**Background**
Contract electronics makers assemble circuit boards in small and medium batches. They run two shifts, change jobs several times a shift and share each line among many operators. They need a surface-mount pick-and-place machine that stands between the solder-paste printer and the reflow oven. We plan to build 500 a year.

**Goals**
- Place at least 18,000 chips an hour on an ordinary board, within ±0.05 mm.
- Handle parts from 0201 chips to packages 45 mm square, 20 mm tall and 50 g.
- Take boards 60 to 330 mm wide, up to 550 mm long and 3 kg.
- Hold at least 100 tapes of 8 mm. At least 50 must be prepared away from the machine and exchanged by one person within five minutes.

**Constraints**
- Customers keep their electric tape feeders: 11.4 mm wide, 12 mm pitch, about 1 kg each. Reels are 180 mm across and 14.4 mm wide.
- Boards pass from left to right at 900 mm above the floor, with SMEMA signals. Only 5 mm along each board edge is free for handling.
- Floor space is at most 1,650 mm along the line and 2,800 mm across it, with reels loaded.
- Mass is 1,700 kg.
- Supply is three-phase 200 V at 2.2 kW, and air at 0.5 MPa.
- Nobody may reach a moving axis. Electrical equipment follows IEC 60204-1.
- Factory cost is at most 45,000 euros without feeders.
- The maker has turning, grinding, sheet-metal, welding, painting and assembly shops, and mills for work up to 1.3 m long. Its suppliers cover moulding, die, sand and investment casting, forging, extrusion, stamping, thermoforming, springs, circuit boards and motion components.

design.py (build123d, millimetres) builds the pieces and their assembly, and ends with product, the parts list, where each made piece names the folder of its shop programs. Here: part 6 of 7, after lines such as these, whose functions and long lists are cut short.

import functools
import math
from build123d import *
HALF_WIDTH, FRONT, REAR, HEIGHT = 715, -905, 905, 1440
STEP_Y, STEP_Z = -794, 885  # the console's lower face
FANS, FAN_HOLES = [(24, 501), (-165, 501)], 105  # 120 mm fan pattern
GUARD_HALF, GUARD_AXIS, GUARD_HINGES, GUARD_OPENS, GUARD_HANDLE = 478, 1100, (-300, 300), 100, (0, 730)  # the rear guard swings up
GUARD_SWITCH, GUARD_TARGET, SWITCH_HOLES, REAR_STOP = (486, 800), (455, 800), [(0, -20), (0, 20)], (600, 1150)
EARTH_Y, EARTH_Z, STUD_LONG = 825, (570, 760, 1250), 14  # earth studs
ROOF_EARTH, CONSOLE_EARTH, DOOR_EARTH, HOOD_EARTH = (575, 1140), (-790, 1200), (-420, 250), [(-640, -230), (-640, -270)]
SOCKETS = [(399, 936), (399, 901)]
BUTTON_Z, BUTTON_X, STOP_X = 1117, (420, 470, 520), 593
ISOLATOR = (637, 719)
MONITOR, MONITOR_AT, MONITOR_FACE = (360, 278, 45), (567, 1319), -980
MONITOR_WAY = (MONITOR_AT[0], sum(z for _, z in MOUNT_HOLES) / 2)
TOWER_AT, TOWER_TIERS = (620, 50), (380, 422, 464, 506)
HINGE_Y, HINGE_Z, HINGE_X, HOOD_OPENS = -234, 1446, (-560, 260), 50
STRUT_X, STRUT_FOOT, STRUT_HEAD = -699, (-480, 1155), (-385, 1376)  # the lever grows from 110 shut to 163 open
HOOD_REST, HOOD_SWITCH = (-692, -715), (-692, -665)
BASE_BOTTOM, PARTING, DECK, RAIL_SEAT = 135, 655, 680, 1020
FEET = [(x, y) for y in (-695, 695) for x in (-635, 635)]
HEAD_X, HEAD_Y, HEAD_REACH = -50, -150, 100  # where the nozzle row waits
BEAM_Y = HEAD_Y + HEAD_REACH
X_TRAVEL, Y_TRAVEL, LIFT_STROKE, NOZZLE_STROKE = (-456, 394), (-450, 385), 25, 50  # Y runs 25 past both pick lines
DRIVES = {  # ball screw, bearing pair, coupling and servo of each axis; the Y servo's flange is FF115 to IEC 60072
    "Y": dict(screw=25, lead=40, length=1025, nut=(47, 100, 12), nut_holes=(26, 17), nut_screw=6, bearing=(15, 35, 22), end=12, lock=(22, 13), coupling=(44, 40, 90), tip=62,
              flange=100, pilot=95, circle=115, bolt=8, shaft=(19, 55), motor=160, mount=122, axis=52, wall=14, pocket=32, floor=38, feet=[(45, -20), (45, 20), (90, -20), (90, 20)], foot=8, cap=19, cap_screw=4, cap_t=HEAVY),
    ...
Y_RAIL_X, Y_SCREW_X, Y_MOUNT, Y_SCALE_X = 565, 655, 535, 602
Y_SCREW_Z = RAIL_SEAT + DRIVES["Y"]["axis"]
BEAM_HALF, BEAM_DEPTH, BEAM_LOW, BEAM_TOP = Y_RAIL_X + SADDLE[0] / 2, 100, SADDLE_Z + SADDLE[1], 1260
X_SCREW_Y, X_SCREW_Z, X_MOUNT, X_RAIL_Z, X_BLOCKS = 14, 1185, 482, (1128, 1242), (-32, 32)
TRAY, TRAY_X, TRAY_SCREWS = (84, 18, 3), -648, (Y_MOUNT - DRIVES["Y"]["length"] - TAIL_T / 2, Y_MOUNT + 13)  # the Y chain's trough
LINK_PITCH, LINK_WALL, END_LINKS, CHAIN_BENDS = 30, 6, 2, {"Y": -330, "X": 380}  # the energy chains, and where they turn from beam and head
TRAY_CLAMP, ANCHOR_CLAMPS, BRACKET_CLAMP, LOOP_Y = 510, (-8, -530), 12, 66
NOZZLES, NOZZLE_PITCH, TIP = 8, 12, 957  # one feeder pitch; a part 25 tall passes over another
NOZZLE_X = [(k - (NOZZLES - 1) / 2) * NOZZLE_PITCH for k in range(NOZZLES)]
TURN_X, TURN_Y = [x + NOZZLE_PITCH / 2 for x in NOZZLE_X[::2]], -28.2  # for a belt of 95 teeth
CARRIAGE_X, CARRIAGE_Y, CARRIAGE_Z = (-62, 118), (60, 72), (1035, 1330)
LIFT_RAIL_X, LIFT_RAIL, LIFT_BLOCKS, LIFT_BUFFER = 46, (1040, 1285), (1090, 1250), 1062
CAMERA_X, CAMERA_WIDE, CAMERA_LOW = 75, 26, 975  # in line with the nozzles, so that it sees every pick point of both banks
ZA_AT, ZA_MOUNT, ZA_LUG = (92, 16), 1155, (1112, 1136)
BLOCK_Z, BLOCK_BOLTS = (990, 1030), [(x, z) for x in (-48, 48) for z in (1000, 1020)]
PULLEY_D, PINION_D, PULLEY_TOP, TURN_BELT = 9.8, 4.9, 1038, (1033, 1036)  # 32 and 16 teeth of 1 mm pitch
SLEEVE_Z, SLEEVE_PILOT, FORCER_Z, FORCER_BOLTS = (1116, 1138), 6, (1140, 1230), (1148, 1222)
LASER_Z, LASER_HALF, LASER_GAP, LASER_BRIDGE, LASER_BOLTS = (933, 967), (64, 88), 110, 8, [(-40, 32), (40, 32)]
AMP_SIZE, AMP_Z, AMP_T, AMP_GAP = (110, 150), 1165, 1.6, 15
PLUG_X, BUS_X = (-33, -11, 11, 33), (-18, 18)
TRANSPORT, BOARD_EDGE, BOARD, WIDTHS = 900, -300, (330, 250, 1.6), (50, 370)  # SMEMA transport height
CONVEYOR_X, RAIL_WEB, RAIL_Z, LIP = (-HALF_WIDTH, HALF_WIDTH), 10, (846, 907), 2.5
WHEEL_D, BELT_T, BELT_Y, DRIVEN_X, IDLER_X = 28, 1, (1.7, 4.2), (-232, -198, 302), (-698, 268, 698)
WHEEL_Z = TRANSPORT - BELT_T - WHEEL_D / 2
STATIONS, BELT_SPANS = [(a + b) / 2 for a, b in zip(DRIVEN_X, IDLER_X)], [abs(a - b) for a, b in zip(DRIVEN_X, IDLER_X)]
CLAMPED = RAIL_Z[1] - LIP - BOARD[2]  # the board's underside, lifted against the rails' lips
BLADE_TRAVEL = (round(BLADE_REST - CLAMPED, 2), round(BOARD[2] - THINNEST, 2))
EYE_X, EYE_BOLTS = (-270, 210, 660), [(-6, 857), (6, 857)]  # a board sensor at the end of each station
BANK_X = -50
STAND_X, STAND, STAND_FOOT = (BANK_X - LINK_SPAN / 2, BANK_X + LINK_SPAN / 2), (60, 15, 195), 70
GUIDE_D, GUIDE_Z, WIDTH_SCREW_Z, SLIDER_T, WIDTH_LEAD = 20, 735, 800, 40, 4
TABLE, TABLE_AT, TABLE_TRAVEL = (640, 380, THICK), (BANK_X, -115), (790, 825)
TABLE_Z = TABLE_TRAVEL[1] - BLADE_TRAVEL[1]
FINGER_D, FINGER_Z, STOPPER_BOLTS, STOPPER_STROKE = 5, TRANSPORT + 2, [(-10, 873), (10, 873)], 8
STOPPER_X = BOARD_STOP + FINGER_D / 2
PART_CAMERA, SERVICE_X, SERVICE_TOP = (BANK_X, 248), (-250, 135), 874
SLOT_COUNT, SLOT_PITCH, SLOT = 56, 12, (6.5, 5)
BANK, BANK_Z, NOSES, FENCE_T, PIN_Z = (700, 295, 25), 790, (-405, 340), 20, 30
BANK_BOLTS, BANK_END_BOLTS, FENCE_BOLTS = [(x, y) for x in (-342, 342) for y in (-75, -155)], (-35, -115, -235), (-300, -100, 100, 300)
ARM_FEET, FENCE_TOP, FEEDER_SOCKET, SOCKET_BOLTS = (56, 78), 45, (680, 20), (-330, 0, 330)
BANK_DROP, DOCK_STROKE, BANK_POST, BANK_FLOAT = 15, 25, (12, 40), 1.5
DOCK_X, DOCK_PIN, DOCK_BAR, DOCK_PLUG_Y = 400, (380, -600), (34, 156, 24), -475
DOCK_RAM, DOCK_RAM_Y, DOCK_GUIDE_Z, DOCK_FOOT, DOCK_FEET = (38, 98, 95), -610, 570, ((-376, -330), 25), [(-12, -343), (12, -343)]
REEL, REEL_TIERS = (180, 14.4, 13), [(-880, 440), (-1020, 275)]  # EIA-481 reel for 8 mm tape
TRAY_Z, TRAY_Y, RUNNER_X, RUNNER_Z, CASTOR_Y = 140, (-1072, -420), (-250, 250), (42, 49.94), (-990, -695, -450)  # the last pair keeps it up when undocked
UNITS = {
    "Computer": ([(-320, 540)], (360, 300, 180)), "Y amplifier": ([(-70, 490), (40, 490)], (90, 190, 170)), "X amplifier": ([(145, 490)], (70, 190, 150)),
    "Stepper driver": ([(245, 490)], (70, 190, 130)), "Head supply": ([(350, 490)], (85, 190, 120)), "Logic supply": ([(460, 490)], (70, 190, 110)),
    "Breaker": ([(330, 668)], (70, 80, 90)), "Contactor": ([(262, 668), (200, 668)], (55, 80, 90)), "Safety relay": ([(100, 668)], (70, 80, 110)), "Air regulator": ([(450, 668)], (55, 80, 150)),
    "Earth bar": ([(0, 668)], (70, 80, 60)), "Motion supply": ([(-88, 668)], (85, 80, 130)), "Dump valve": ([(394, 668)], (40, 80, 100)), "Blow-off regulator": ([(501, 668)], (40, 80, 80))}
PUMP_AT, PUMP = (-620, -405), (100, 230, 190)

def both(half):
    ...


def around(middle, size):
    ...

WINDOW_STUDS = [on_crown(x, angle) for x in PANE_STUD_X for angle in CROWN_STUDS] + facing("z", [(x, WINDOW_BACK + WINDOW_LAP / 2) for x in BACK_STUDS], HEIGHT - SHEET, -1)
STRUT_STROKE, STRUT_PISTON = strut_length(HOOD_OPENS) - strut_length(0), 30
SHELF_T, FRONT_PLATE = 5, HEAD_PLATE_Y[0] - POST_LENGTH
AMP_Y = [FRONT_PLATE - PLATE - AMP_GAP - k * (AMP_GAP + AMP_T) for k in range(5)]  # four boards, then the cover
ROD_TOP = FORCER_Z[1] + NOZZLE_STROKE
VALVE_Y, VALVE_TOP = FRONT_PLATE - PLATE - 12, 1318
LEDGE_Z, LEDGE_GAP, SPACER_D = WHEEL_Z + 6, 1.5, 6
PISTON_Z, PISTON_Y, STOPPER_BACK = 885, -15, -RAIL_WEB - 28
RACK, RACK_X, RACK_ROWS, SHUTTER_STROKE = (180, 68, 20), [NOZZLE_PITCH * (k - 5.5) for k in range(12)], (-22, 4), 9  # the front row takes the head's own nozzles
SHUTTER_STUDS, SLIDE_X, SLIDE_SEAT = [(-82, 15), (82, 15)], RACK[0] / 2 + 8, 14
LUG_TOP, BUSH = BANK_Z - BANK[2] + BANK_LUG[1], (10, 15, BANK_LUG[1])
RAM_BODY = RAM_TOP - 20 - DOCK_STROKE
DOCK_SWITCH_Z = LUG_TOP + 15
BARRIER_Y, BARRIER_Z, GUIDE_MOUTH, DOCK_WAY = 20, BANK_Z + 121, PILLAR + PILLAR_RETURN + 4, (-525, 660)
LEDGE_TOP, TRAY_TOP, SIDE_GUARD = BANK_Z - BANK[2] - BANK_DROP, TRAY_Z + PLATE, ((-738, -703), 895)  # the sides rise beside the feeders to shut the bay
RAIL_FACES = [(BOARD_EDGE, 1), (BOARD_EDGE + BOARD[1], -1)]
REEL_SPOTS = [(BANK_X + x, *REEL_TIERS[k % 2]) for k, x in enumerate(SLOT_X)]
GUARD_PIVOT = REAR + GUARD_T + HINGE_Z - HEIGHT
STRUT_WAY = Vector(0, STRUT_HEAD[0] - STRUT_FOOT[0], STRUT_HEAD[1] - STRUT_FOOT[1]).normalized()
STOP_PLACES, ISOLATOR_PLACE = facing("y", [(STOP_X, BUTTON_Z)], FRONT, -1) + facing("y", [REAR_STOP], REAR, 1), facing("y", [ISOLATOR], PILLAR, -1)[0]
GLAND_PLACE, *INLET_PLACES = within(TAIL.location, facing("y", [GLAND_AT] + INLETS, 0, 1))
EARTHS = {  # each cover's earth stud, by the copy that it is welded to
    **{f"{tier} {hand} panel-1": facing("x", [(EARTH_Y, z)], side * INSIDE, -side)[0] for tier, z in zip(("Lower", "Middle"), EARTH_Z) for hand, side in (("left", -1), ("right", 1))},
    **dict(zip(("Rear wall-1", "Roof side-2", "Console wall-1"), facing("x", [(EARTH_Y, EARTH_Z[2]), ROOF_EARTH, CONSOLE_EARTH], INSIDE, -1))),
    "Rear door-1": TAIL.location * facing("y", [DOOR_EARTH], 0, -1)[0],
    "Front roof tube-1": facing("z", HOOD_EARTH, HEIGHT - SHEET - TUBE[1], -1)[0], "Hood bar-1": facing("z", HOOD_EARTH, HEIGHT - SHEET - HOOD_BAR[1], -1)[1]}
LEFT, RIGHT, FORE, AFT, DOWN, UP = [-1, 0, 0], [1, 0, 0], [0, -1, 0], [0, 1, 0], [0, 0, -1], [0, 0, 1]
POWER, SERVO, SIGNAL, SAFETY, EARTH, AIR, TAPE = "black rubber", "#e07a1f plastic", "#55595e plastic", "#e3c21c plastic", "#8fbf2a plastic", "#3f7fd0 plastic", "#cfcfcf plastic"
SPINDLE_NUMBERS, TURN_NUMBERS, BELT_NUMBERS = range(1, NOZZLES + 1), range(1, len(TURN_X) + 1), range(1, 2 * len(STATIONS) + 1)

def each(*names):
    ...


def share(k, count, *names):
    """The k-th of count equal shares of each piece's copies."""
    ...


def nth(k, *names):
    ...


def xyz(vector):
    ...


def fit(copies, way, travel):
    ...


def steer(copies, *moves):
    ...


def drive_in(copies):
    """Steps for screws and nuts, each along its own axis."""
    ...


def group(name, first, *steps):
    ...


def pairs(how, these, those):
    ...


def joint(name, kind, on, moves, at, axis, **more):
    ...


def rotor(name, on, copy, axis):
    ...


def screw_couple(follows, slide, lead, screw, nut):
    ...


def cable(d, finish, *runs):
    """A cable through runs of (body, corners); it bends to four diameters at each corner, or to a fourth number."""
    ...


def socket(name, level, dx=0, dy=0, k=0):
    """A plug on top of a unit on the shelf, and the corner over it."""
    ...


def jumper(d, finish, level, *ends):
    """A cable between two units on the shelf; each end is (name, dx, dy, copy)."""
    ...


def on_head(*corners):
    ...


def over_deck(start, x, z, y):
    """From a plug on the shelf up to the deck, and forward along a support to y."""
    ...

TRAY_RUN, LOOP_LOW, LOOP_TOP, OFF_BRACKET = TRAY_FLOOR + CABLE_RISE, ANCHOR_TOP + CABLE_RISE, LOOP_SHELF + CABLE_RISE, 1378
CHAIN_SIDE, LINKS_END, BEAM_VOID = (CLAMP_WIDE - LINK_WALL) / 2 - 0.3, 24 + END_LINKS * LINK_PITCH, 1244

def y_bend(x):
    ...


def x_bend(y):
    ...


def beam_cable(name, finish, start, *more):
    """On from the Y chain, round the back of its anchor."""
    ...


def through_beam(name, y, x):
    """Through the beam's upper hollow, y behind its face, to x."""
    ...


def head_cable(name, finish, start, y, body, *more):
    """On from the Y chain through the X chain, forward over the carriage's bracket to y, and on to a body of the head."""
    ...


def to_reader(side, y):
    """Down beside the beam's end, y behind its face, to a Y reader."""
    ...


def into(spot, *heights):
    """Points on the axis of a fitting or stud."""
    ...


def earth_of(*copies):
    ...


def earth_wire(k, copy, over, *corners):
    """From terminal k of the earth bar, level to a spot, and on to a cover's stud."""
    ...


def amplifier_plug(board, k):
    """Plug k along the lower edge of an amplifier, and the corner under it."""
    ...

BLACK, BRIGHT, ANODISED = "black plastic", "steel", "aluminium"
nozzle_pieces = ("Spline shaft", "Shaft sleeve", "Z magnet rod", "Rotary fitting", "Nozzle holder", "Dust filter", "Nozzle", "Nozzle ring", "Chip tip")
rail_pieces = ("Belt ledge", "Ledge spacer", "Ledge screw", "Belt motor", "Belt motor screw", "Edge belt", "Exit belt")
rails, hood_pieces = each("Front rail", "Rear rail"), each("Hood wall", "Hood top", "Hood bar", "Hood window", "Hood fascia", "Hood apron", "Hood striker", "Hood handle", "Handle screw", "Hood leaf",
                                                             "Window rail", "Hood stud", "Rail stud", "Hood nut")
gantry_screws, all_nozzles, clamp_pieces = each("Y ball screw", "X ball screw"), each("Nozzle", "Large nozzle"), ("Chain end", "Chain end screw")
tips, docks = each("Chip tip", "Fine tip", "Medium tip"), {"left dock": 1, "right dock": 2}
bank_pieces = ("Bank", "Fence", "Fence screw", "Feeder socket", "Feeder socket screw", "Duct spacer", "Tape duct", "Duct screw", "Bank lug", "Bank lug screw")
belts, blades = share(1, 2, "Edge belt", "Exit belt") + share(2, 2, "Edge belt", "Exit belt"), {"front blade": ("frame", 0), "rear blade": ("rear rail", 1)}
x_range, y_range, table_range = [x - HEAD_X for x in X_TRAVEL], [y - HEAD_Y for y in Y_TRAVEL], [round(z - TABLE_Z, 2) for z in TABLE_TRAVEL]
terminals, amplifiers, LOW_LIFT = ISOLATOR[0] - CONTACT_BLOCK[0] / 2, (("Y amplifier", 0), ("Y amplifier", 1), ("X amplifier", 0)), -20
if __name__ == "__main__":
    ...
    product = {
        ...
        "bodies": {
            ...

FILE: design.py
            "lift": each("Lift plate", "Lift plate screw", "ZA block", "ZA ball nut", "ZA nut screw", "Lift lug", "Lift lug screw", "Spindle block", "Spindle block screw", "Spindle bearing outer",
                         "Z motor", "Z motor screw", "T motor", "T motor screw", "T belt", "Laser sensor", "Laser screw", "Head post", "Front plate", "Front plate screw", "Valve island",
                         "Valve island screw", "Board spacer", "Z amplifier", "T amplifier", "Head cover", "Head cover screw", "Head plate", "Head screw", "Head dowel"),
            **{f"T rotor {k}": nth(k, "T rotor", "T pulley") for k in TURN_NUMBERS},
            **{f"spindle {k}": nth(k, "Spline nut", "Spindle pulley", "Spindle bearing inner", "Return spring") + nth(k + NOZZLES, "Spindle bearing inner") for k in SPINDLE_NUMBERS},
            **{f"nozzle {k}": nth(k, *nozzle_pieces) for k in SPINDLE_NUMBERS},
            "rear rail": each("Rear rail", "Slider", "Slider bush", "Width nut", "Width motor nut", "Width nut bolt") + share(2, 2, "Conveyor rail screw", *rail_pieces),
            "width rotor": each("Width motor screw") + nth(2, "Link pulley", "Link pulley screw", "Width bearing inner"),
            "width follower": each("Width screw") + nth(1, "Link pulley", "Link pulley screw", "Width bearing inner") + nth(3, "Width bearing inner"),
            **{f"belt wheel {k}": nth(k, "Belt wheel", "Belt rotor", "Hub screw") for k in BELT_NUMBERS},
            **{f"idler {k}": nth(k, "Idler wheel", "Idler clip") for k in BELT_NUMBERS},
            "table": each("Support table", "Table post", "Table post screw", "Table nut", "Table nut screw", "Support pin"),
            **{name: [f"Clamp blade-{k + 1}"] for name, (_, k) in blades.items()},
            "table rotor": each("Table lead screw"),
            "stopper": each("Stopper rod"),
            "board": each("Work board"),
            "shutter": each("Nozzle rack", "Shutter slide", "Shutter screw"),
            **{name: nth(k, "Dock ram") for name, k in docks.items()},
            "trolley": each("Trolley tray", "Trolley side", "Bank ledge", "Trolley grip", "Trolley bar", "Tape chute", "Funnel back", "Funnel side", "Reel comb", "Trolley post", "Trolley runner",
                            "Castor fork", "Castor wheel", "Bin hanger", "Waste bin", "Bin pull", "Splice arm", "Splice plate", "Splice screw", "Splice nut", "Grip cap", "Push bar", "Push bar screw", "Tape comb", "Reel"),
            "bank": share(1, 2, *bank_pieces) + each("Lug bush", "Bank post", "Bank post screw", "Dock plug", "Dock plug screw", "Feeder", "Feeder handle"),
            "rear guard": each("Rear guard", "Guard leaf", "Guard leaf screw", "Guard leaf nut", "Guard handle", "Guard handle screw", "Guard target") + share(2, 2, "Guard switch screw"),
            "hood": hood_pieces + share(2, 2, "Hinge screw", "Strut pad", "Strut pin", "Strut clip") + nth(1, "Cheek") + earth_of("Hood bar-1"),
            "gas spring tube": each("Gas spring tube"),
            "gas spring rod": each("Gas spring rod"),
        },
        "joins": [
            *pairs("glue", each("Foot pad"), each("Foot disc")),
            *pairs("glue", each("Y scale"), each("Left bed", "Right bed")),
            *[bond for faces in (each("Base"), each("Deck plate", "Left bed", "Right bed")) for bond in pairs("glue", each("Deck grout", "Left grout", "Right grout"), faces)],
            *pairs("press", each("Datum dowel"), each("Left bed")),
            *pairs("glue", each("X scale"), each("Beam")),
            *pairs("press", each("Beam dowel"), each("Saddle")),
            *pairs("press", each("Head dowel"), each("Lift plate", "Head plate")),
            *pairs("press", each("Round pin", "Diamond pin"), each("Dock bar")),
            *pairs("press", each("Lug bush"), each("Bank lug")[:2]),
            *pairs("press", each("Tail bearing inner"), gantry_screws),
            *pairs("clamp", each("Coupling", "ZA coupling"), gantry_screws + each("ZA ball screw")),
            *pairs("clamp", each("Coupling", "ZA coupling"), each("Y rotor", "X rotor", "ZA rotor")),
            *pairs("press", each("Spindle bearing outer"), each("Spindle block")),
            *pairs("press", each("Spindle bearing inner"), 2 * each("Spline nut")),
            *pairs("glue", each("Spindle pulley"), each("Spline nut")),
            *pairs("glue", each("T pulley"), each("T rotor")),
            *pairs("press", each("Dust filter"), each("Nozzle holder")),
            *pairs("press", each("Nozzle ring")[:NOZZLES], each("Nozzle holder")),  # squeezed 15%, the ring holds with 3 N, against 0.6 N of blow-off; the rack's shutter strips the nozzle off
            *pairs("glue", tips, each("Nozzle")),
            *pairs("rests", all_nozzles[NOZZLES:], each("Rack bar")),
            *pairs("magnet", each("Reject box"), each("Pot magnet")),
            *pairs("press", each("Slider bush"), each("Slider")),
            *pairs("press", each("Width bearing outer"), each("Stand")[:3]),
            *pairs("press", each("Width bearing inner"), each("Width screw", "Width motor screw", "Width screw")),
            *pairs("magnet", each("Support pin"), each("Support table")),
            *pairs("clamp", each("Feeder"), nth(1, "Bank")),
            *[[f"Reel-{k + 1}", f"Trolley bar-{2 * (k % 2) + bar}", "rests"] for k in range(SLOT_COUNT) for bar in (1, 2)],
            *[weld for side in each("Trolley side") for weld in pairs("weld", each("Trolley tray", "Tape chute", "Funnel back", "Trolley bar") + each("Reel comb")[2:], [side])],
            *pairs("weld", each("Reel comb")[:2] + each("Funnel side", "Trolley tray"), each("Tape chute")),
            *pairs("weld", each("Funnel side", "Trolley tray"), each("Funnel back")),
            *pairs("weld", each("Bank ledge"), each("Trolley side")),
            *[weld for part in ("Dock foot", "Dock guide") for weld in pairs("weld", each(part), each("Dock plate"))],
            *[weld for side in each("Rack side") for weld in pairs("weld", each("Rear door", "Rack rod", "Rack comb"), [side])],
            *pairs("weld", each("Trolley grip"), each("Trolley side")),
            *pairs("weld", each("Grip cap"), nth(1, "Trolley grip")),
            *pairs("weld", each("Tape comb"), each("Trolley side") + each("Trolley bar")[-1:]),  # in short stitches along the bar
            *pairs("weld", each("Trolley post", "Bin hanger"), each("Trolley tray")),
            *pairs("weld", each("Trolley post"), each("Trolley runner")),
            *pairs("weld", each("Splice arm"), nth(1, "Trolley side")),
            *pairs("rests", each("Waste bin"), each("Bin hanger")),
            *pairs("snap", each("Bin pull"), each("Waste bin")),
            *pairs("weld", each("Flare plate"), each("Left pillar", "Right pillar")),
            *pairs("weld", each("Seam strap"), each("Left pillar", "Right pillar")),
            *pairs("weld", each("Seam strap"), each("Middle left panel", "Middle right panel")),
            *pairs("weld", each("Apron bar"), each("Right pillar")),

            *pairs("weld", each("Roof side", "Front roof tube", "Rear roof tube", "Tower pad"), each("Roof")),
            *pairs("weld", each("Roof strip") + nth(1, "Strut pad"), each("Roof side") + nth(1, "Roof side")),
            *pairs("weld", each("Console top", "Console tab", "Console plate") + nth(2, "Cheek"), each("Console wall")),
            *pairs("weld", each("Hood top", "Hood bar", "Hood striker") + nth(1, "Cheek") + nth(2, "Strut pad"), each("Hood wall")),
            *pairs("weld", each("Cheek"), each("Hood top", "Console top")),
            *pairs("weld", each("Hood bar"), each("Hood top") + nth(1, "Cheek")),
            *pairs("weld", each("Strut pin"), each("Strut pad")),
            *pairs("weld", each("Earth stud"), list(EARTHS)),
            *pairs("press", each("Cable bush"), each("Console plate")),
            *pairs("weld", each("Rear top", "Hinge pad", "Rear strip"), each("Rear wall")),
            *pairs("weld", each("Hood stud")[:len(WINDOW_STUDS)], each("Hood top")),
            *pairs("weld", each("Hood stud")[len(WINDOW_STUDS):] + each("Rail stud"), each("Hood wall")),
            *pairs("press", each("Clinch nut"), each("Lower left panel", "Lower right panel")),
        ],
        "joints": [
            joint("Y", "slide", "frame", "beam", (0, BEAM_Y, RAIL_SEAT), AFT, range=y_range),
            joint("X", "slide", "beam", "carriage", (HEAD_X, BEAM_Y, X_SCREW_Z), RIGHT, range=x_range),
            joint("ZA", "slide", "carriage", "lift", (HEAD_X, HEAD_Y + CARRIAGE_Y[0], sum(LIFT_RAIL) / 2), UP, range=[-LIFT_STROKE, 0]),
            *[rotor(f"Y screw {k}", "frame", f"Y ball screw-{k}", AFT) for k in (1, 2)],
            rotor("X screw", "beam", "X ball screw-1", RIGHT),
            rotor("ZA screw", "carriage", "ZA ball screw-1", UP),
            *[joint(f"T{(k + 1) // 2}" + " twin" * (1 - k % 2), "hinge", "lift", f"spindle {k}", (HEAD_X + x, HEAD_Y, BLOCK_Z[0]), UP) for k, x in enumerate(NOZZLE_X, 1)],
            *[rotor(f"T rotor {k}", "lift", f"T rotor-{k}", UP) for k in TURN_NUMBERS],
            *[joint(f"Z{k}", "slide", f"spindle {k}", f"nozzle {k}", (HEAD_X + x, HEAD_Y, BLOCK_Z[0]), UP, range=[-NOZZLE_STROKE, 0]) for k, x in enumerate(NOZZLE_X, 1)],
            joint("width", "slide", "frame", "rear rail", (BANK_X, RAIL_FACES[1][0], GUIDE_Z), AFT, range=[w - BOARD[1] for w in WIDTHS], after={"table": table_range[0]}),  # the support pins are lifted off first
            rotor("width rotor", "frame", "Width motor screw-1", AFT),
            rotor("width follower", "frame", "Width screw-1", AFT),
            *[rotor(f"{name} {k}", "frame" if k <= len(STATIONS) else "rear rail", f"{wheel}-{k}", AFT) for name, wheel in (("belt wheel", "Belt wheel"), ("idler", "Idler wheel")) for k in BELT_NUMBERS],
            joint("table", "slide", "frame", "table", (*TABLE_AT, TABLE_Z), UP, range=table_range),
            *[joint(name, "slide", on, name, (STATIONS[1], RAIL_FACES[k][0], LEDGE_Z), UP, range=list(BLADE_TRAVEL)) for name, (on, k) in blades.items()],
            rotor("table rotor", "frame", "Table lead screw-1", UP),
            joint("stopper", "slide", "frame", "stopper", (STOPPER_X, BOARD_EDGE + PISTON_Y, PISTON_Z), AFT, range=[-STOPPER_STROKE, 0]),
            joint("shutter", "slide", "frame", "shutter", (SERVICE_X[0] + SLIDE_X, PART_CAMERA[1], SERVICE_TOP + SLIDE_SEAT), AFT, range=[0, SHUTTER_STROKE]),
            *[joint(name, "slide", "frame", name, (BANK_X + x, DOCK_RAM_Y, RAM_BODY), UP, range=[-DOCK_STROKE, 0], **more)
              for name, x, more in zip(docks, both(DOCK_X - DOCK_RAM[0] / 2), ({"after": {"right dock": -DOCK_STROKE}}, {}))],
            joint("trolley", "slide", "frame", "trolley", (BANK_X, TRAY_Y[1], DOCK_GUIDE_Z), AFT, range=[-600, 0], comes_out=True, after=dict.fromkeys(docks, -DOCK_STROKE)),
            joint("bank", "slide", "trolley", "bank", (BANK_X, NOSES[0] + BANK_END_BOLTS[1], LEDGE_TOP), UP, range=[-BANK_DROP, 0]),
            joint("rear guard", "hinge", "frame", "rear guard", (0, GUARD_PIVOT, GUARD_AXIS), RIGHT, range=[0, GUARD_OPENS], holds_by=nth(1, "Wall leaf", "Guard leaf")),
            # The board lies clamped on the blades; with the table down the belts carry it in from the left and out to the right
            joint("board", "slide", "front blade", "board", (STOPPER_X, BOARD_EDGE, CLAMPED), RIGHT, range=[CONVEYOR_X[0] - STOPPER_X - 10, 0], loose=True),
            joint("hood", "hinge", "frame", "hood", (0, HINGE_Y, HINGE_Z), LEFT, range=[0, HOOD_OPENS], holds_by=nth(1, "Roof leaf", "Hood leaf")),
            joint("gas spring foot", "hinge", "frame", "gas spring tube", (STRUT_X, *STRUT_FOOT), RIGHT),
            joint("gas spring", "slide", "gas spring tube", "gas spring rod", (STRUT_X, *STRUT_FOOT), xyz(STRUT_WAY), range=[0, STRUT_STROKE]),
        ],
        "loops": [{"between": ["gas spring rod", "hood"], "at": [STRUT_X, *STRUT_HEAD], "axis": RIGHT}],
        "stops": [{"joint": name, "at": at, "between": between} for name, at, between in (
            ("Y", y_range[0], ["Y lug-1", "Y buffer-1"]), ("Y", y_range[1], ["Saddle-1", "Y buffer-2"]),
            *[("X", end, nth(k, "X striker", "X buffer")) for k, end in enumerate(x_range, 1)],
            ("ZA", -LIFT_STROKE, ["Lift plate-1", "Buffer-2"]), ("ZA", 0, ["Lift plate-1", "Buffer-2"]),
            *[(f"Z{k}", 0, nth(k, "Nozzle holder", "Spline nut")) for k in SPINDLE_NUMBERS],
            *[(f"Z{k}", -NOZZLE_STROKE, nth(k, "Rotary fitting", "Z motor")) for k in SPINDLE_NUMBERS],
            ("width", WIDTHS[0] - BOARD[1], ["Slider-1", "Stand-1"]), ("width", WIDTHS[1] - BOARD[1], ["Slider-1", "Stand-3"]),
            ("table", table_range[0], ["Table post-1", "Deck plate-1"]), ("table", table_range[1], ["Table nut-1", "Table lead screw-1"]),
            *[(name, end, [f"Clamp blade-{k + 1}", share(k + 1, 2, "Ledge spacer")[2]]) for name, (_, k) in blades.items() for end in BLADE_TRAVEL],
            ("stopper", 0, each("Stopper rod", "Stopper cylinder")), ("stopper", -STOPPER_STROKE, each("Stopper rod", "Stopper cylinder")),
            *[("shutter", end, ["Nozzle rack-1", "Shutter stud-1"]) for end in (0, SHUTTER_STROKE)],
            *[stop for name, k in docks.items() for stop in ((name, -DOCK_STROKE, nth(k, "Dock ram", "Dock cylinder")), (name, 0, nth(k, "Dock ram", "Bank lug")))],
            ("trolley", 0, nth(1, "Trolley side", "Dock guide")), ("bank", -BANK_DROP, nth(1, "Bank", "Bank ledge")), ("bank", 0, nth(1, "Bank lug", "Dock bar")),
            ("rear guard", 0, each("Rear guard", "Middle right panel")), ("rear guard", GUARD_OPENS, nth(1, "Guard leaf", "Wall leaf")),
            ("hood", 0, ["Hood striker-1", "Buffer-1"]), ("hood", HOOD_OPENS, nth(1, "Hood leaf", "Roof leaf")))],
        "couples": [
            *[screw_couple(f"Y screw {k}", "Y", DRIVES["Y"]["lead"], *nth(k, "Y ball screw", "Y ball nut")) for k in (1, 2)],
            *[screw_couple(f"{axis} screw", axis, DRIVES[axis]["lead"], *each(f"{axis} ball screw", f"{axis} ball nut")) for axis in ("X", "ZA")],
            screw_couple("width rotor", "width", WIDTH_LEAD, *each("Width motor screw", "Width motor nut")),
            screw_couple("table rotor", "table", WIDTH_LEAD, *each("Table lead screw", "Table nut")),
            {"follows": "width follower", "drive": "width rotor", "between": each("Link pulley"), "belt": "Link belt-1"},
            *[{"follows": follows, "drive": f"T{k}", "between": [wheel, f"Spindle pulley-{2 * k - 1}"], "belt": f"T belt-{k}"}
              for k in TURN_NUMBERS for follows, wheel in ((f"T rotor {k}", f"T pulley-{k}"), (f"T{k} twin", f"Spindle pulley-{2 * k}"))],
            *[{"follows": f"idler {k}", "drive": f"belt wheel {k}", "between": nth(k, "Idler wheel", "Belt wheel"), "belt": belts[k - 1]} for k in BELT_NUMBERS],
        ],
        "followers": [{"joint": name, "between": [f"Clamp blade-{k + 1}", "Support table-1"], "toward": -1} for name, (_, k) in blades.items()]
        + [{"joint": "bank", "between": ["Bank lug-1", "Dock ram-1"], "toward": -1}],
        "springs": [{"copy": f"Return spring-{k}", "from": [f"spindle {k}", [HEAD_X + x, HEAD_Y, PULLEY_TOP]], "to": [f"nozzle {k}", [HEAD_X + x, HEAD_Y, SLEEVE_Z[0]]]} for k, x in enumerate(NOZZLE_X, 1)],
        "drives": [  # force = motor torque x 2 pi / lead x efficiency: 0.9 for ball screws, 0.4 for lead screws
            {"joint": "Y", "by": nth(1, "Y motor", "Y rotor"), "rated": 1350, "peak": 4050, "speed": 2000},
            {"joint": "X", "by": each("X motor", "X rotor"), "rated": 340, "peak": 1020, "speed": 2000},
            {"joint": "ZA", "by": each("ZA motor", "ZA rotor"), "rated": 390, "peak": 560, "speed": 100, "brake": True},  # at the amplifier's 1.75 A and 2.5 A
            *[{"joint": f"Z{k}", "by": nth(k, "Z motor", "Z magnet rod"), "rated": 5, "peak": 18, "speed": 1000, "with": f"T{(k + 1) // 2}"} for k in SPINDLE_NUMBERS],
            *[{"joint": f"T{k}", "by": nth(k, "T motor", "T rotor"), "rated": 0.06, "peak": 0.1, "speed": 9000} for k in TURN_NUMBERS],
            {"joint": "width", "by": each("Width motor", "Width motor screw"), "rated": 220, "peak": 280, "speed": 30},
            {"joint": "table", "by": each("Table motor", "Table lead screw"), "rated": 550, "peak": 700, "speed": 50},
            *[{"joint": f"belt wheel {k}", "by": nth(k, "Belt motor", "Belt rotor"), "rated": 0.07, "peak": 0.09, "speed": 1640} for k in BELT_NUMBERS],
            {"joint": "stopper", "by": each("Stopper cylinder", "Stopper rod"), "rated": 31, "peak": 56, "speed": 200},
            {"joint": "shutter", "by": each("Shutter cylinder", "Shutter slide"), "rated": 15, "peak": 20, "speed": 100},
            *[{"joint": name, "by": nth(k, "Dock cylinder", "Dock ram"), "rated": 720, "peak": 800, "speed": 30, "brake": True} for name, k in docks.items()],  # the check valves hold the bank without air
        ],
        "tools": [{"on": f"Nozzle holder-{k}", "at": [HEAD_X + x, HEAD_Y, TIP], "payload_kg": 0.05} for k, x in enumerate(NOZZLE_X, 1)],  # with a large nozzle from the rack
        # Rails: 200 V three-phase, 6.4 A: gland, isolator, breaker, then the pump, the logic supply and, through two contactors in series, the servo amplifiers, the head supply and the motion supply.
        #   36 V 10 A: head supply to the four head amplifiers, from board to board on cores of 0.5 mm2. 24 V 25 A: motion supply to the stepper driver and both feeder banks, the front one through the dock's contacts.
        #   24 V 12 A: logic supply to computer and safety relay; it feeds no motor but the fans. The computer feeds sensors, valves, fans and monitor.
        # Y1, Y2 (8 A, 24 A peak) and X (4 A, 12 A peak): own amplifier, one hybrid cable each for power and encoder; their three scale readers end at the computer's motion board.
        # Z1-Z3, Z4-Z6 and Z7, Z8, ZA with its brake: the three Z amplifiers. T1-T4: the T amplifier. 1.75 A, 2.5 A peak, one hybrid lead each for power and encoder.
        # The head bus, with 24 V, ends at the valve island, which passes it on to the amplifiers, the laser and the height sensor. The island takes vacuum from the pump.
        # Belts, width and table: the stepper driver. Stopper and shutter valves, board sensors, cameras, feeder bus, SMEMA sockets, tower, buttons and fans: the computer's boards.
        # Every cable but the earth wires has several cores: supply, return and signals.
        # Air, 0.5 MPa: filter regulator to the dock's cylinders and, through the dump valve, to stopper, shutter and the blow-off regulator, which gives the head 0.03 MPa.
        # Safety relay's inputs: both stop switches, hood lock, rear guard switch, bank switch (the bank is up in its dock, so the bay is shut; dummy feeders fill empty slots) and light barrier.
        #   Any of them vents the air and has the amplifiers brake; 0.1 s later the relay takes away their torque (three safe-torque-off leads) and drops both contactors, whose mirror contacts it reads.
        #   Then no drive has power; the ZA brake closes and the springs lift the nozzles. The hood stays locked until then. The dock's valves hang on an output that only the stop switches cut.
        # Earth: from the gland to the earth bar, which is bonded to shelf and base, and from there to a stud on each cover; a strap crosses the hood's hinge.
        "cables": [
            cable(11, POWER, ("frame", [*into(GLAND_PLACE, 23, -50), (600, 772, 400), (515, 772, 400), (515, 772, 700), (515, -762, 700), (570, -762, ISOLATOR[1] - 9), (terminals, -762, ISOLATOR[1] - 9)])),
            cable(11, POWER, ("frame", over_deck(socket("Breaker", 355, 20), 501, 700, -700) + [(501, -762, ISOLATOR[1] + 9), (terminals, -762, ISOLATOR[1] + 9)])),
            cable(3, EARTH, ("frame", [*socket("Earth bar", 295, 0, -15), (0, 790, 295), (560, 790, 295), *into(GLAND_PLACE * Pos(-7.5, 0), -30, -12)])),
            *[earth_wire(k, copy, (x, EARTH_Y), (x, EARTH_Y, stud.Z), *[(x, stud.Y, stud.Z)] * (abs(stud.Y - EARTH_Y) > 1))
              for k, copy in enumerate(list(EARTHS)[:6]) for stud in [EARTHS[copy].position] for x in [math.copysign(640 - 6 * k, stud.X)]],
            earth_wire(6, "Console wall-1", (530, 700), (530, 700, 745), (530, -760, 745), (530, -760, 1000), (620, *CONSOLE_EARTH)),
            earth_wire(7, "Rear door-1", (DOOR_EARTH[0], 770), (DOOR_EARTH[0], 770, 370)),
            cable(3, EARTH, ("frame", into(EARTHS["Front roof tube-1"], STUD_LONG, 50)), ("hood", into(EARTHS["Hood bar-1"], 60, STUD_LONG))),
            jumper(9, POWER, 290, ("Breaker", -5), ("Contactor", 5)),
            jumper(9, POWER, 290, ("Contactor", -5, 20), ("Contactor", -5, 20, 1)),
            jumper(7, POWER, 310, ("Breaker", 0, -20), ("Logic supply", 0, 70)),
            cable(6, POWER, ("frame", over_deck(socket("Breaker", 400, 0, 20), -524, 690, -490) + [(-524, -490, 300), (PUMP_AT[0] + PUMP[0] / 2, -490, 300)])),
            *[jumper(8, POWER, 350 + 10 * k, ("Contactor", 9 * k - 18, -20, 1), end) for k, end in enumerate((("Motion supply", 0, -20), *[(name, 0, 70, n) for name, n in amplifiers], ("Head supply", 0, 70)))],
            jumper(6, POWER, 405, ("Motion supply", 15), ("Stepper driver", 0, 10)),
            *[jumper(6, POWER, 415 + 10 * k, ("Logic supply", 0, 20 * k + 30), end) for k, end in enumerate((("Computer", 0, -20), ("Safety relay", 0, -15)))],
            *[jumper(4, SAFETY, 435 + 5 * k, ("Safety relay", 8 * k - 24, 25), end)
              for k, end in enumerate((*[(name, 20, 50, n) for name, n in amplifiers], ("Contactor", 15, 8, 1), ("Contactor", 15, 8), ("Dump valve", 0, 25), ("Computer", 160, 108)))],
            *[jumper(5, SIGNAL, 345 + 8 * k, ("Computer", 150, 12 * k - 125), (name, 0, 12 * k - 75, n)) for k, (name, n) in enumerate((*amplifiers, ("Stepper driver", 0)))],
            *[cable(10, SERVO, ("frame", socket("Y amplifier", 475, 0, 30, k) + [(x, 520, 475), (x, 810, 475), (x, 810, 1200), (side * Y_SCREW_X, 761, 1200), (side * Y_SCREW_X, 761, Y_SCREW_Z + 58)]))
              for k, (side, x) in enumerate(((-1, -470), (1, 455)))],
            *[cable(LINK_WALL, BLACK, ("frame", [(x, TRAY_CLAMP - LINKS_END, TRAY_RUN)]), ("beam", [*y_bend(x), (x, BEAM_Y + ANCHOR_CLAMPS[0] - LINKS_END, LOOP_LOW)])) for x in around(TRAY_X, 2 * CHAIN_SIDE)],
            *[cable(LINK_WALL, BLACK, ("beam", [(ANCHOR_CLAMPS[1] + LINKS_END, y, LOOP_LOW)]), ("carriage", [*x_bend(y), (HEAD_X + BRACKET_CLAMP + LINKS_END, y, LOOP_TOP)])) for y in around(BEAM_Y + LOOP_Y, 2 * CHAIN_SIDE)],
            beam_cable("left reader", SIGNAL, socket("Computer", 470, -100, 60), (-Y_SCALE_X, BEAM_Y + 140, 1200), *to_reader(-1, 140)),
            beam_cable("right reader", SIGNAL, socket("Computer", 560, 0, 60), *through_beam("right reader", 75, Y_SCALE_X), *to_reader(1, 75)),
            beam_cable("X motor", SERVO, socket("X amplifier", 485, 0, 30), *through_beam("X motor", 45, 659), (659, BEAM_Y - 90, BEAM_VOID + 20), (659, BEAM_Y - 90, X_SCREW_Z), (659, BEAM_Y - 34, X_SCREW_Z)),
            head_cable("vacuum", AIR, [(PUMP_AT[0] + PUMP[0] / 2, -460, 280), (-510, -460, 280), (-510, -460, 690), (-510, 380, 690), (-470, 380, 515)], 40,
                       "lift", (-90, VALVE_Y, 1360), (-90, VALVE_Y, 1288), (-50, VALVE_Y, 1288)),
            head_cable("head power", POWER, socket("Head supply", 500, 0, 40), 20, "lift", (-58, AMP_Y[3] - 6, OFF_BRACKET), (-18, AMP_Y[3] - 6, 1300), (-18, AMP_Y[3] - 6, AMP_Z + AMP_SIZE[1] / 2)),
            head_cable("head bus", SIGNAL, socket("Computer", 530, -80, 60), -15, "lift", (80, VALVE_Y - 6, OFF_BRACKET), (80, VALVE_Y - 6, 1285), (50, VALVE_Y - 6, 1285)),
            head_cable("air", AIR, socket("Blow-off regulator", 575, 0, -20), 0, "lift", (68, VALVE_Y + 6, OFF_BRACKET), (68, VALVE_Y + 6, 1292), (50, VALVE_Y + 6, 1292)),
            head_cable("camera", SIGNAL, socket("Computer", 570, -60, 60), 27, "carriage", (122, 27, OFF_BRACKET), (122, 27, 1020), (122, 0, 1020), (CAMERA_X + CAMERA_WIDE / 2, 0, 1020)),
            head_cable("X reader", SIGNAL, socket("Computer", 545, -30, 60), 95, "carriage", (60, 95, LOOP_TOP), (60, 95, BEAM_TOP + 12), (20, 95, BEAM_TOP + 12)),
            cable(3, SIGNAL, ("carriage", on_head((CAMERA_X, -24, 1028), (CAMERA_X, -24, 1045), (95, -46, 1045))), ("lift", on_head((95, -46, 1100), (70, -46, 1130), (70, -46, 1262), (40, -46, 1262), (40, -46, 1278)))),
            cable(5, POWER, ("carriage", on_head((ZA_AT[0], ZA_AT[1] - 28, 1283), (ZA_AT[0], -60, 1283))), ("lift", on_head((ZA_AT[0], AMP_Y[2] - 5, 1050), (PLUG_X[2], AMP_Y[2] - 5, 1050), amplifier_plug(2, 2)[0]))),
            cable(3, POWER, ("carriage", on_head((ZA_AT[0], ZA_AT[1] - 28, 1277), (ZA_AT[0], -52, 1277))), ("lift", on_head((ZA_AT[0], AMP_Y[2] - 5, 1060), (PLUG_X[3], AMP_Y[2] - 5, 1060), amplifier_plug(2, 3)[0]))),
            *[cable(2.5, POWER, ("lift", on_head((x, -12, 1150), (0.9 * x, FRONT_PLATE - 10, 1150), (0.9 * x, FRONT_PLATE - 10, 1076 - 5 * (k % 3)), *amplifier_plug(k // 3, k % 3)[::-1]))) for k, x in enumerate(NOZZLE_X)],
            *[cable(2.5, POWER, ("lift", on_head((x, TURN_Y - 10, 985), (x, AMP_Y[3] - AMP_T - 3, 985), *amplifier_plug(3, k)[::-1]))) for k, x in enumerate(TURN_X)],
            *[cable(5, POWER, ("lift", on_head(*[(x, AMP_Y[k + n] - 6, AMP_Z + AMP_SIZE[1] / 2 + rise) for x, n, rise in ((18, 1, 0), (18, 1, 32), (-18, 0, 32), (-18, 0, 0))]))) for k in range(3)],
            cable(4, SIGNAL, ("lift", on_head((18, AMP_Y[0] - 6, AMP_Z + AMP_SIZE[1] / 2), (18, AMP_Y[0] - 6, 1278)))),
            cable(4, SIGNAL, ("lift", on_head((-40, VALVE_Y - 12, 1283), (-40, -70, 1283), (-72, -70, 1283), (-72, -70, 1000), (-58, -70, 985), (-58, -70, LASER_Z[1])))),
            # Each vacuum tube is 142 long; with its nozzle down it needs 125
            *[cable(3, AIR, ("lift", on_head((x, VALVE_Y, VALVE_TOP), (x, VALVE_Y, 1362))), (f"nozzle {k}", on_head((x, 0, 1362), (x, 0, ROD_TOP + 18)))) for k, x in enumerate(NOZZLE_X, 1)],
            *[cable(4, POWER, ("frame", over_deck(socket("Stepper driver", 530 + 6 * k, 8 * k - 24, -20), 440 + 6 * k, 712, 5 * k - 252) + [(x, 5 * k - 252, 712), (x, -348, 712), (x, -348, WHEEL_Z - 14)])) for k, x in enumerate(DRIVEN_X)],
            # The rear rail's motor leads roll in a loop, which is long enough for every width
            *[cable(4, POWER, ("frame", over_deck(socket("Stepper driver", 548 + 6 * k, 8 * k, -20), 458 + 6 * k, 718, 130 + 5 * k) + [(loop, 130 + 5 * k, 718), (loop, -180, 718, 25)]),
                    ("rear rail", [(loop, -180, 770, 25), (loop, y, 770), (loop, y, 848), (x, y, 848), (x, y, WHEEL_Z - 14)])) for k, x in enumerate(DRIVEN_X) for loop, y in [(274 + 5 * k, -8 - 6 * k)]],
            *[cable(3, SIGNAL, ("frame", over_deck(socket("Computer", 566 + 4 * k, 60 + 8 * k, -80), 384 + 4 * k, 700, y) + [(384 + 4 * k, y, 839), (x, y, 839), (x, BOARD_EDGE - 3, 839), (x, BOARD_EDGE + 15, 848)]))
              for k, x in enumerate(EYE_X) for y in [4 * k - 353]],
            cable(4, POWER, ("frame", over_deck(socket("Stepper driver", 566, 0, -40), 420, WIDTH_SCREW_Z, 240) + [(STAND_X[1] + 21, 240, WIDTH_SCREW_Z)])),
            cable(5, POWER, ("frame", over_deck(socket("Stepper driver", 572, 12, -40), 430, 684, TABLE_AT[1]) + [(60, TABLE_AT[1], 684), (20, TABLE_AT[1], 710), (TABLE_AT[0] + 28.5, TABLE_AT[1], 710)])),
            cable(6, SIGNAL, ("frame", over_deck(socket("Computer", 578, 120, -100), 384, 715, 235) + [(PART_CAMERA[0] + 32, 235, 715)])),
            cable(8, AIR, ("frame", [*into(INLET_PLACES[0], -20, -46), (450, 785, 330), *socket("Air regulator", 330, 0, 20)[::-1]])),
            jumper(8, AIR, 330, ("Air regulator", 8), ("Dump valve", -5)),
            jumper(4, AIR, 320, ("Dump valve", 8, 12), ("Blow-off regulator", 0, 12)),
            *[cable(4, SIGNAL, ("frame", [*socket("Computer", z, 100 + 10 * k, 135), (10 * k - 220, y, z), *into(spot, -45, -20)])) for k, spot in enumerate(INLET_PLACES[1:]) for _, y, z in into(spot, -45)],
            *[cable(d, finish, ("frame", over_deck(start, x, 700, -215 - 6 * k) + [(STOPPER_X + 8 * k, -215 - 6 * k, 700), (STOPPER_X + 8 * k, -320, 700), (STOPPER_X + 8 * k, -320, 868)]))
              for k, (d, finish, start, x) in enumerate(((6, AIR, socket("Dump valve", 385, 0, -20), 478), (4, SIGNAL, socket("Computer", 580, 100, -60), 410)))],
            *[cable(d, finish, ("frame", over_deck(start, -490 - 6 * k, 700, 235 + 6 * k) + [(-125, 235 + 6 * k, 700), (-125, 260 + 6 * k, 800), (-125, 260 + 6 * k, SERVICE_TOP + 5), (SERVICE_X[0] + SLIDE_X + 8, 260 + 6 * k, SERVICE_TOP + 5)]))
              for k, (d, finish, start) in enumerate(((4, AIR, socket("Dump valve", 492, -10, -25)), (4, SIGNAL, socket("Computer", 500, -130, -60))))],
            *[cable(d, finish, ("frame", over_deck(start, lane + side * 7 * n, 728, DOCK_WAY[0]) + [(lane + side * 7 * n, DOCK_WAY[0], z), (x, DOCK_WAY[0], z), (x, DOCK_RAM_Y + DOCK_RAM[1] / 2, z)]))
              for side, lane in ((-1, -504), (1, 440)) for x in [BANK_X + side * (DOCK_X - DOCK_RAM[0] / 2)]
              for n, (d, finish, start, z) in enumerate(((6, AIR, socket("Air regulator", 510, 8 * side, -20 + 5 * side), DOCK_WAY[1] + 3), (4, SAFETY, socket("Safety relay", 518, 25 * side, -25), DOCK_WAY[1] - 4)))],
            cable(5, SAFETY, ("frame", over_deck(socket("Safety relay", 524, -15, -5), -490, 728, DOCK_PLUG_Y) + [(-490, DOCK_PLUG_Y, 845), *[(BANK_X - DOCK_X + 12, DOCK_PLUG_Y, z) for z in (845, DOCK_SWITCH_Z + 12)]])),
            *[cable(3, SAFETY, ("frame", over_deck(socket("Safety relay", 530, 20 * side, 8), lane, 736, y) + [(lane, y, BARRIER_Z), (BANK_X + side * (DOCK_PIN[0] + 7), y, BARRIER_Z)]))
              for side, lane in ((-1, -497), (1, 420)) for y in [DOCK_PIN[1] + BARRIER_Y]],
            *[cable(d, finish, ("frame", over_deck(start, x, 775, y) + [(x, y, 840 + 10 * n), *end])) for k in (0, 1)
              for n, (d, finish, start) in enumerate(((6, POWER, socket("Motion supply", 560 + 10 * k, 15 * k - 25, 15)), (4, SIGNAL, socket("Computer", 552 + 6 * k, 30 + 10 * k, -110))))
              for x, y in [(392 + 12 * k + 6 * n, (DOCK_PLUG_Y + 12 * n, NOSES[1] - FENCE_T / 2)[k])]
              for end in [[(BANK_X + FEEDER_SOCKET[0] / 2, y, 840 + 10 * n)] if k else [(BANK_X + DOCK_X - 20, y, z) for z in (840 + 10 * n, DOCK_SWITCH_Z + 12)]]],
            cable(5, POWER, ("bank", [(312, DOCK_PLUG_Y + 30, LUG_TOP + 3), (312, -430, 797), (294, -418, 800), (294, -418, 845), (299, NOSES[0] + FENCE_T / 2, 845), (BANK_X + FEEDER_SOCKET[0] / 2, NOSES[0] + FENCE_T / 2, 845)])),
            *[cable(4, SIGNAL, ("frame", [*start, (-640 - 6 * k, *start[-1][1:]), (-640 - 6 * k, y, start[-1][2]), (-690, y, start[-1][2]), (-690, y, z - 60)]))
              for k, (y, z) in enumerate(FANS) for start in [socket("Computer", 383 - 8 * k, -150, 12 * k - 100)]],
            *[cable(5, finish, ("frame", over_deck(start, 524 - 7 * k, 720 + 12 * (k // 3), -700) + [(524 - 7 * k, -740, 900), *end])) for k, (finish, start, end) in enumerate((
                (SIGNAL, socket("Computer", 540, 60, 100), [(MONITOR_WAY[0], y, MONITOR_WAY[1]) for y in (-800, MONITOR_FACE + MONITOR[2])]),
                (SAFETY, socket("Safety relay", 580, 10), [(STOP_X, -800, BUTTON_Z), (STOP_X, FRONT + 45, BUTTON_Z)]),
                *[(SIGNAL, socket("Computer", 548 + 8 * n, 40 - 10 * n, 100), [(x, -800, BUTTON_Z), (x, FRONT + 30, BUTTON_Z)]) for n, x in enumerate(BUTTON_X[::-1])]))],
            *[cable(4, SIGNAL, ("frame", over_deck(socket("Computer", 572 + 6 * k, -10 * k, 100), 486 - 6 * k, 745, -600) + [(x, -600, z), (x, STEP_Y + 20, z)])) for k, (x, z) in enumerate(SOCKETS)],
            cable(5, SAFETY, ("frame", over_deck(socket("Safety relay", 580, -10), -517, 705, -770) + [(-517, -770, 1032), (HOOD_SWITCH[0] + 40, -770, 1032), (HOOD_SWITCH[0] + 40, HOOD_SWITCH[1], 1032), (HOOD_SWITCH[0] + 12, HOOD_SWITCH[1], 1032)])),
            *[cable(5, SAFETY, ("frame", [*start, (start[-1][0], 835, z), (x, 835, z), *end])) for k, (x, end) in enumerate((
                (520, [(520, 835, REAR_STOP[1]), *into(STOP_PLACES[1], -70, -45)]), (GUARD_SWITCH[0], [(GUARD_SWITCH[0], 835, 720), *[(GUARD_SWITCH[0], REAR - 14, z) for z in (720, GUARD_SWITCH[1] - 30)]])))
              for z in [560 + 8 * k] for start in [socket("Safety relay", z, 10 * k - 5, 14)]],
            cable(5, SIGNAL, ("frame", socket("Computer", 580, 80, 125) + [(-240, 790, 580), (470, 790, 580), (470, 790, 1398), (TOWER_AT[0], 790, 1398), (*TOWER_AT, 1398), (*TOWER_AT, HEIGHT - 10)])),
            *[cable(4, TAPE, ("trolley", [(x, y - REEL[0] / 2 + (2, 10)[k % 2], z + (15, 42)[k % 2]), (x, -895 - 8 * (k % 2), 690)]), ("bank", [(x, NOSES[0] - 447, BANK_Z + 45)])) for k, (x, y, z) in enumerate(REEL_SPOTS) if k % 4 < 2],
        ],
        "order": [
            {"put": each("Base")},
            *[step for k in range(1, len(FEET) + 1) for step in (
                group(f"foot {k}", nth(k, "Foot disc"), fit(nth(k, "Foot pad"), DOWN, 10), fit(nth(k, "Foot stud"), UP, 20), fit(nth(k, "Foot cap"), UP, 180),
                      *drive_in(share(k, len(FEET), "Foot screw")), fit(nth(k, "Foot nut"), UP, 70)),
                fit([f"@foot {k}"], DOWN, 60))],
            fit(each("Deck plate", "Left bed", "Right bed"), UP, 350), *drive_in(each("Deck jack", "Bed jack", "Datum dowel")), *drive_in(each("Deck bolt", "Bed bolt")),
            {"put": each("Deck grout", "Left grout", "Right grout"), "in_place": "poured"},
            fit(each("Control shelf"), DOWN, 50), *drive_in(each("Shelf screw")),
            fit(each(*UNITS), UP, 900), *drive_in(each("Unit screw")), fit(each("Shelf lid"), UP, 450), *drive_in(each("Lid screw")),
            steer(each("Vacuum pump"), (0, 0, 5), (-160, 0, 0)), *drive_in(each("Pump screw")),

            *[step for k, (inward, pin, case) in enumerate(((RIGHT, "Round pin-1", "Bank switch-1"), (LEFT, "Diamond pin-1", "Dock socket-1")), 1) for step in (
                group(f"dock bar {k}", nth(k, "Dock bar"), fit([pin], DOWN, 20), *drive_in(nth(k, "Light barrier"))),
                group(f"dock {k}", nth(k, "Dock plate"), fit(nth(k, "Dock foot", "Dock guide"), inward, 20), fit(nth(k, "Dock cylinder", "Dock ram"), inward, 20), fit([f"@dock bar {k}"], inward, 20),
                      fit([case], inward, 20), *drive_in(share(k, 2, "Dock cylinder screw", "Dock bar screw", "Dock case screw"))),
                fit([f"@dock {k}"], UP, 480))],
            *drive_in(each("Dock foot screw")),
            fit(each("Table motor", "Table lead screw", "Table nut"), UP, 350), fit(each("Table bush"), UP, 350), *drive_in(each("Table drive screw")),
            group("table", each("Support table"), fit(each("Table post"), DOWN, 20), *drive_in(each("Table post screw"))),
            fit(["@table"], UP, 350), *drive_in(each("Table nut screw")),
            fit(share(1, 2, "Stand"), UP, 350), *drive_in(share(1, 2, "Stand screw")),
            *[fit(nth(k, "Width bearing outer", "Width bearing inner"), AFT, 20) for k in (1, 2)],
            steer(each("Guide shaft"), (0, 30, 0), (0, 0, 300)), *drive_in(share(1, 2, "Guide set screw")),
            *[step for k in (1, 2) for step in (group(f"slider {k}", nth(k, "Slider"), fit(nth(k, "Slider bush"), AFT, 50)), steer([f"@slider {k}"], (0, 260, 0), (0, 0, 350)))],
            fit(each("Width screw", "Width nut"), AFT, 1100),
            group("rear stand", nth(3, "Stand"), fit(nth(3, "Width bearing outer", "Width bearing inner"), FORE, 90)), steer(["@rear stand"], (0, 90, 0), (0, 0, 350)),
            group("width drive", each("Width motor", "Width motor screw"), fit(nth(4, "Stand"), FORE, 570), *drive_in(each("Width motor bolt")), fit(each("Width motor nut"), FORE, 380)),
            fit(["@width drive"], AFT, 1150), steer(each("Link pulley"), (0, -25, 0), (0, 0, 300)), *drive_in(each("Link pulley screw")), {"put": each("Link belt"), "in_place": "threaded"},
            *drive_in(each("Width nut bolt") + share(2, 2, "Stand screw", "Guide set screw")),

            *[step for n, (rail, way, back) in enumerate(zip(rails, (AFT, FORE), (FORE, AFT)), 1) for motors in [BELT_NUMBERS[(n - 1) * len(STATIONS):n * len(STATIONS)]] for step in (
                group(f"rail {n}", [rail], *[fit(nth(k, "Belt motor", "Belt rotor"), back, 30) for k in motors], *drive_in(share(n, 2, "Belt motor screw")),
                      fit(share(n, 2, "Ledge spacer"), way, 20), fit(nth(n, "Clamp blade"), way, 20), fit(share(n, 2, "Belt wheel", "Idler wheel", "Belt ledge"), way, 20),
                      fit(share(n, 2, "Idler clip"), LEFT, 15), *drive_in(share(n, 2, "Ledge screw", "Hub screw")), {"put": share(n, 2, "Edge belt", "Exit belt"), "in_place": "wound"},
                      *[fit(each("Board sensor"), way, 30), *drive_in(each("Board sensor screw"))] * (n == 1)),
                steer([f"@rail {n}"], (0, 0, 40), (1550, 0, 0)), *drive_in(share(n, 2, "Conveyor rail screw")))],
            steer(each("Stopper cylinder", "Stopper rod"), (0, -20, 0), (0, 0, 250)), *drive_in(each("Stopper screw")), fit(each("Support pin"), UP, 250),
            fit(each("Part camera", "Service stand"), UP, 350), *drive_in(each("Part camera screw", "Service stand screw")),
            *[group(f"nozzle {k}", [nozzle], fit(nth(k, "Nozzle ring"), UP, 10), *[fit([tip], DOWN, 10) for tip in tips[k - 1:k]]) for k, nozzle in enumerate(all_nozzles, 1)],
            group("rack", each("Rack bar"), fit(each("Shutter cylinder", "Shutter slide"), RIGHT, 20), *drive_in(each("Shutter cylinder screw"))),
            fit(["@rack"], UP, 160), *drive_in(each("Rack screw", "Pot magnet")), fit(each("Reject box"), UP, 160),
            *[fit([f"@nozzle {k}"], UP, 160) for k in range(NOZZLES + 1, len(all_nozzles) + 1)],
            steer(each("Nozzle rack"), (0, SHUTTER_STROKE, 0), (0, 0, 160)), *drive_in(each("Shutter stud", "Shutter screw")),
            fit(nth(1, "Bank arm"), UP, 350), steer(nth(2, "Bank arm"), (0, 0, 5), (0, 90, 0), (0, 0, 350)), *drive_in(each("Bank arm screw")),
            *[group(f"bank {k}", nth(k, "Bank"), fit(nth(k, "Fence"), behind, 20), *drive_in(share(k, 2, "Fence screw", "Duct spacer")), fit(nth(k, "Feeder socket"), UP, 20), *drive_in(share(k, 2, "Feeder socket screw")),
                    fit(nth(k, "Tape duct"), behind, 90), *[fit([lug], way, 20) for lug, way in zip(share(k, 2, "Bank lug"), ends)], *drive_in(share(k, 2, "Duct screw", "Bank lug screw")), *more)
              for k, (behind, ends, more) in enumerate(((AFT, (LEFT, RIGHT), (fit(each("Lug bush", "Dock plug"), UP, 30), fit(each("Bank post"), DOWN, 20), *drive_in(each("Bank post screw", "Dock plug screw")))),
                                                        (FORE, (RIGHT, LEFT), ())), 1)],
            fit(["@bank 2"], UP, 350), *drive_in(each("Bank screw")),

            fit(each("Y rail", "Y scale"), UP, 40), *drive_in(each("Y rail screw")), fit(each("Y block")[::2], FORE, 720), fit(each("Y block")[1::2], AFT, 720),
            fit(nth(1, "Buffer") + each("Hood switch", "Y mount", "Y stop"), UP, 100), *drive_in(nth(1, "Buffer screw") + each("Hood switch screw", "Y mount screw", "Y stop screw", "Y buffer")),
            *[group(f"saddle {k}", nth(k, "Saddle"), *drive_in(share(k, 2, "Beam dowel", "X buffer"))) for k in (1, 2)],
            group("beam", each("Beam"), *[fit([f"@saddle {k}"], DOWN, 20) for k in (1, 2)], *drive_in(each("Beam screw")), fit(nth(1, "Y reader"), LEFT, 20), fit(nth(2, "Y reader"), RIGHT, 20), *drive_in(each("Y reader screw"))),
            fit(["@beam"], UP, 120), *drive_in(each("Saddle screw")),
            fit(each("X rail", "X mount"), FORE, 100), fit(each("X scale"), UP, 20), *drive_in(each("X rail screw", "X mount screw")),
            fit(each("X block")[1::2], LEFT, 800), fit(each("X block")[::2], LEFT, 700),
            *[step for k, (axis, n, holder, way, back, out) in enumerate((("Y", 1, "Y lug", AFT, FORE, UP), ("Y", 2, "Y lug", AFT, FORE, UP), ("X", 1, "X nut housing", RIGHT, LEFT, FORE)), 1) for count in [len(each(holder))] for step in (
                fit(nth(k, "Thrust bearing outer", "Thrust bearing inner"), back, 30), fit(nth(k, "Bearing cap"), back, 20), *drive_in(share(k, 3, "Bearing cap screw")),
                group(f"ball screw {k}", nth(n, f"{axis} ball screw", f"{axis} ball nut"), fit(nth(n, holder), way, 780), *drive_in(share(n, count, f"{axis} nut screw")),
                      fit(nth(k, "Tail bearing outer", "Tail bearing inner"), back, 20)),
                steer([f"@ball screw {k}"], [75 * v for v in back], [250 * v for v in out]),
                steer(nth(k, "Tail block"), [15 * v for v in back], [250 * v for v in out]), *drive_in(share(k, 3, "Tail block screw")),
                fit(nth(k, "Lock nut"), way, 110), fit(nth(k, "Coupling"), way, 90), fit(nth(n, f"{axis} motor", f"{axis} rotor"), way, 120), *drive_in(share(n, count, f"{axis} motor screw")))],
            *drive_in(each("Y lug screw")), steer(each("Cable tray"), (0, 0, 5), (-120, 0, 0)), fit(each("Cable anchor", "Chain trough"), UP, 30), *drive_in(each("Tray screw", "Anchor screw", "Trough screw")),
            fit(each("Chain end")[:3], UP, 30), *drive_in(each("Chain end screw")[:6]),

            group("carriage", each("Carriage"), fit(each("X reader", "Cable bracket", "X striker"), AFT, 20), fit(each("ZA mount") + nth(2, "Buffer"), FORE, 30),
                  *drive_in(each("X reader screw", "Bracket screw", "ZA mount screw", "Striker screw") + nth(2, "Buffer screw")), fit(nth(4, "Chain end"), UP, 20), *drive_in(share(4, 4, "Chain end screw")),
                  fit(each("ZA bearing outer", "ZA bearing inner"), DOWN, 130), fit(each("ZA bearing cap"), DOWN, 130), *drive_in(each("ZA cap screw"))),
            fit(["@carriage"], FORE, 750), *drive_in(each("Carriage screw", "Housing screw")),
            fit(each("ZA rail"), FORE, 30), *drive_in(each("ZA rail screw")), fit(each("ZA block")[::2], DOWN, 80), fit(each("ZA block")[1::2], UP, 110),
            group("lift plate", each("Lift plate"), *drive_in(share(1, 2, "Head dowel"))), fit(["@lift plate"], FORE, 720), *drive_in(each("Lift plate screw")),
            group("lift screw", each("ZA ball screw", "ZA ball nut"), fit(each("Lift lug"), UP, 90), *drive_in(each("ZA nut screw"))),
            steer(["@lift screw"], (0, 0, -40), (60, 0, 0), (0, -700, 0)), *drive_in(each("Lift lug screw")),
            fit(each("ZA lock nut"), UP, 180), fit(each("ZA coupling"), UP, 180), fit(each("ZA motor", "ZA rotor"), UP, 190), *drive_in(each("ZA motor screw")),
            fit(each("Fiducial camera"), FORE, 40), *drive_in(each("Fiducial camera screw")), fit(each("Height sensor"), FORE, 20), *drive_in(each("Height sensor screw")),
            group("head", each("Head plate"), *drive_in(share(2, 2, "Head dowel")), fit(each("Spindle block"), FORE, 20), *drive_in(each("Spindle block screw")),
                  *[fit(nth(k, "Spindle bearing outer", "Spindle bearing inner"), DOWN if k <= NOZZLES else UP, 40) for k in range(1, 2 * NOZZLES + 1)],
                  *[fit(nth(k, "Spline nut", "Spline shaft"), DOWN, 170) for k in SPINDLE_NUMBERS], *[fit(nth(k, "T motor", "T rotor"), DOWN, 80) for k in TURN_NUMBERS], *drive_in(each("T motor screw")),
                  fit(each("Spindle pulley", "T pulley"), UP, 260), {"put": each("T belt"), "in_place": "wound"}, fit(each("Return spring"), UP, 260), fit(each("Shaft sleeve"), UP, 260),
                  *[fit(nth(k, "Z motor", "Z magnet rod"), UP, 170) for k in SPINDLE_NUMBERS], *drive_in(each("Z motor screw")), fit(each("Rotary fitting"), UP, 20),
                  fit(each("Nozzle holder"), DOWN, 30), fit(each("Dust filter"), DOWN, 20), fit(each("Laser sensor"), DOWN, 20), *drive_in(each("Laser screw")),
                  *drive_in(each("Head post")), fit(each("Front plate"), FORE, 20), *drive_in(each("Front plate screw")), fit(each("Valve island"), FORE, 20), *drive_in(each("Valve island screw")),
                  *[step for k, plate in enumerate(each("Z amplifier", "T amplifier", "Head cover"), 1) for step in (*drive_in(share(k, len(AMP_Y), "Board spacer")), fit([plate], FORE, 90))],
                  *drive_in(each("Head cover screw"))),
            fit(["@head"], FORE, 720), *drive_in(each("Head screw")), *[fit([f"@nozzle {k}"], DOWN, 45) for k in SPINDLE_NUMBERS],

            group("lower left", each("Lower left panel"), *drive_in(each("Clinch nut")[:2] + earth_of("Lower left panel-1")), fit(each("Fan"), RIGHT, 20), fit(each("Fan guard"), LEFT, 20), *drive_in(each("Fan screw"))),
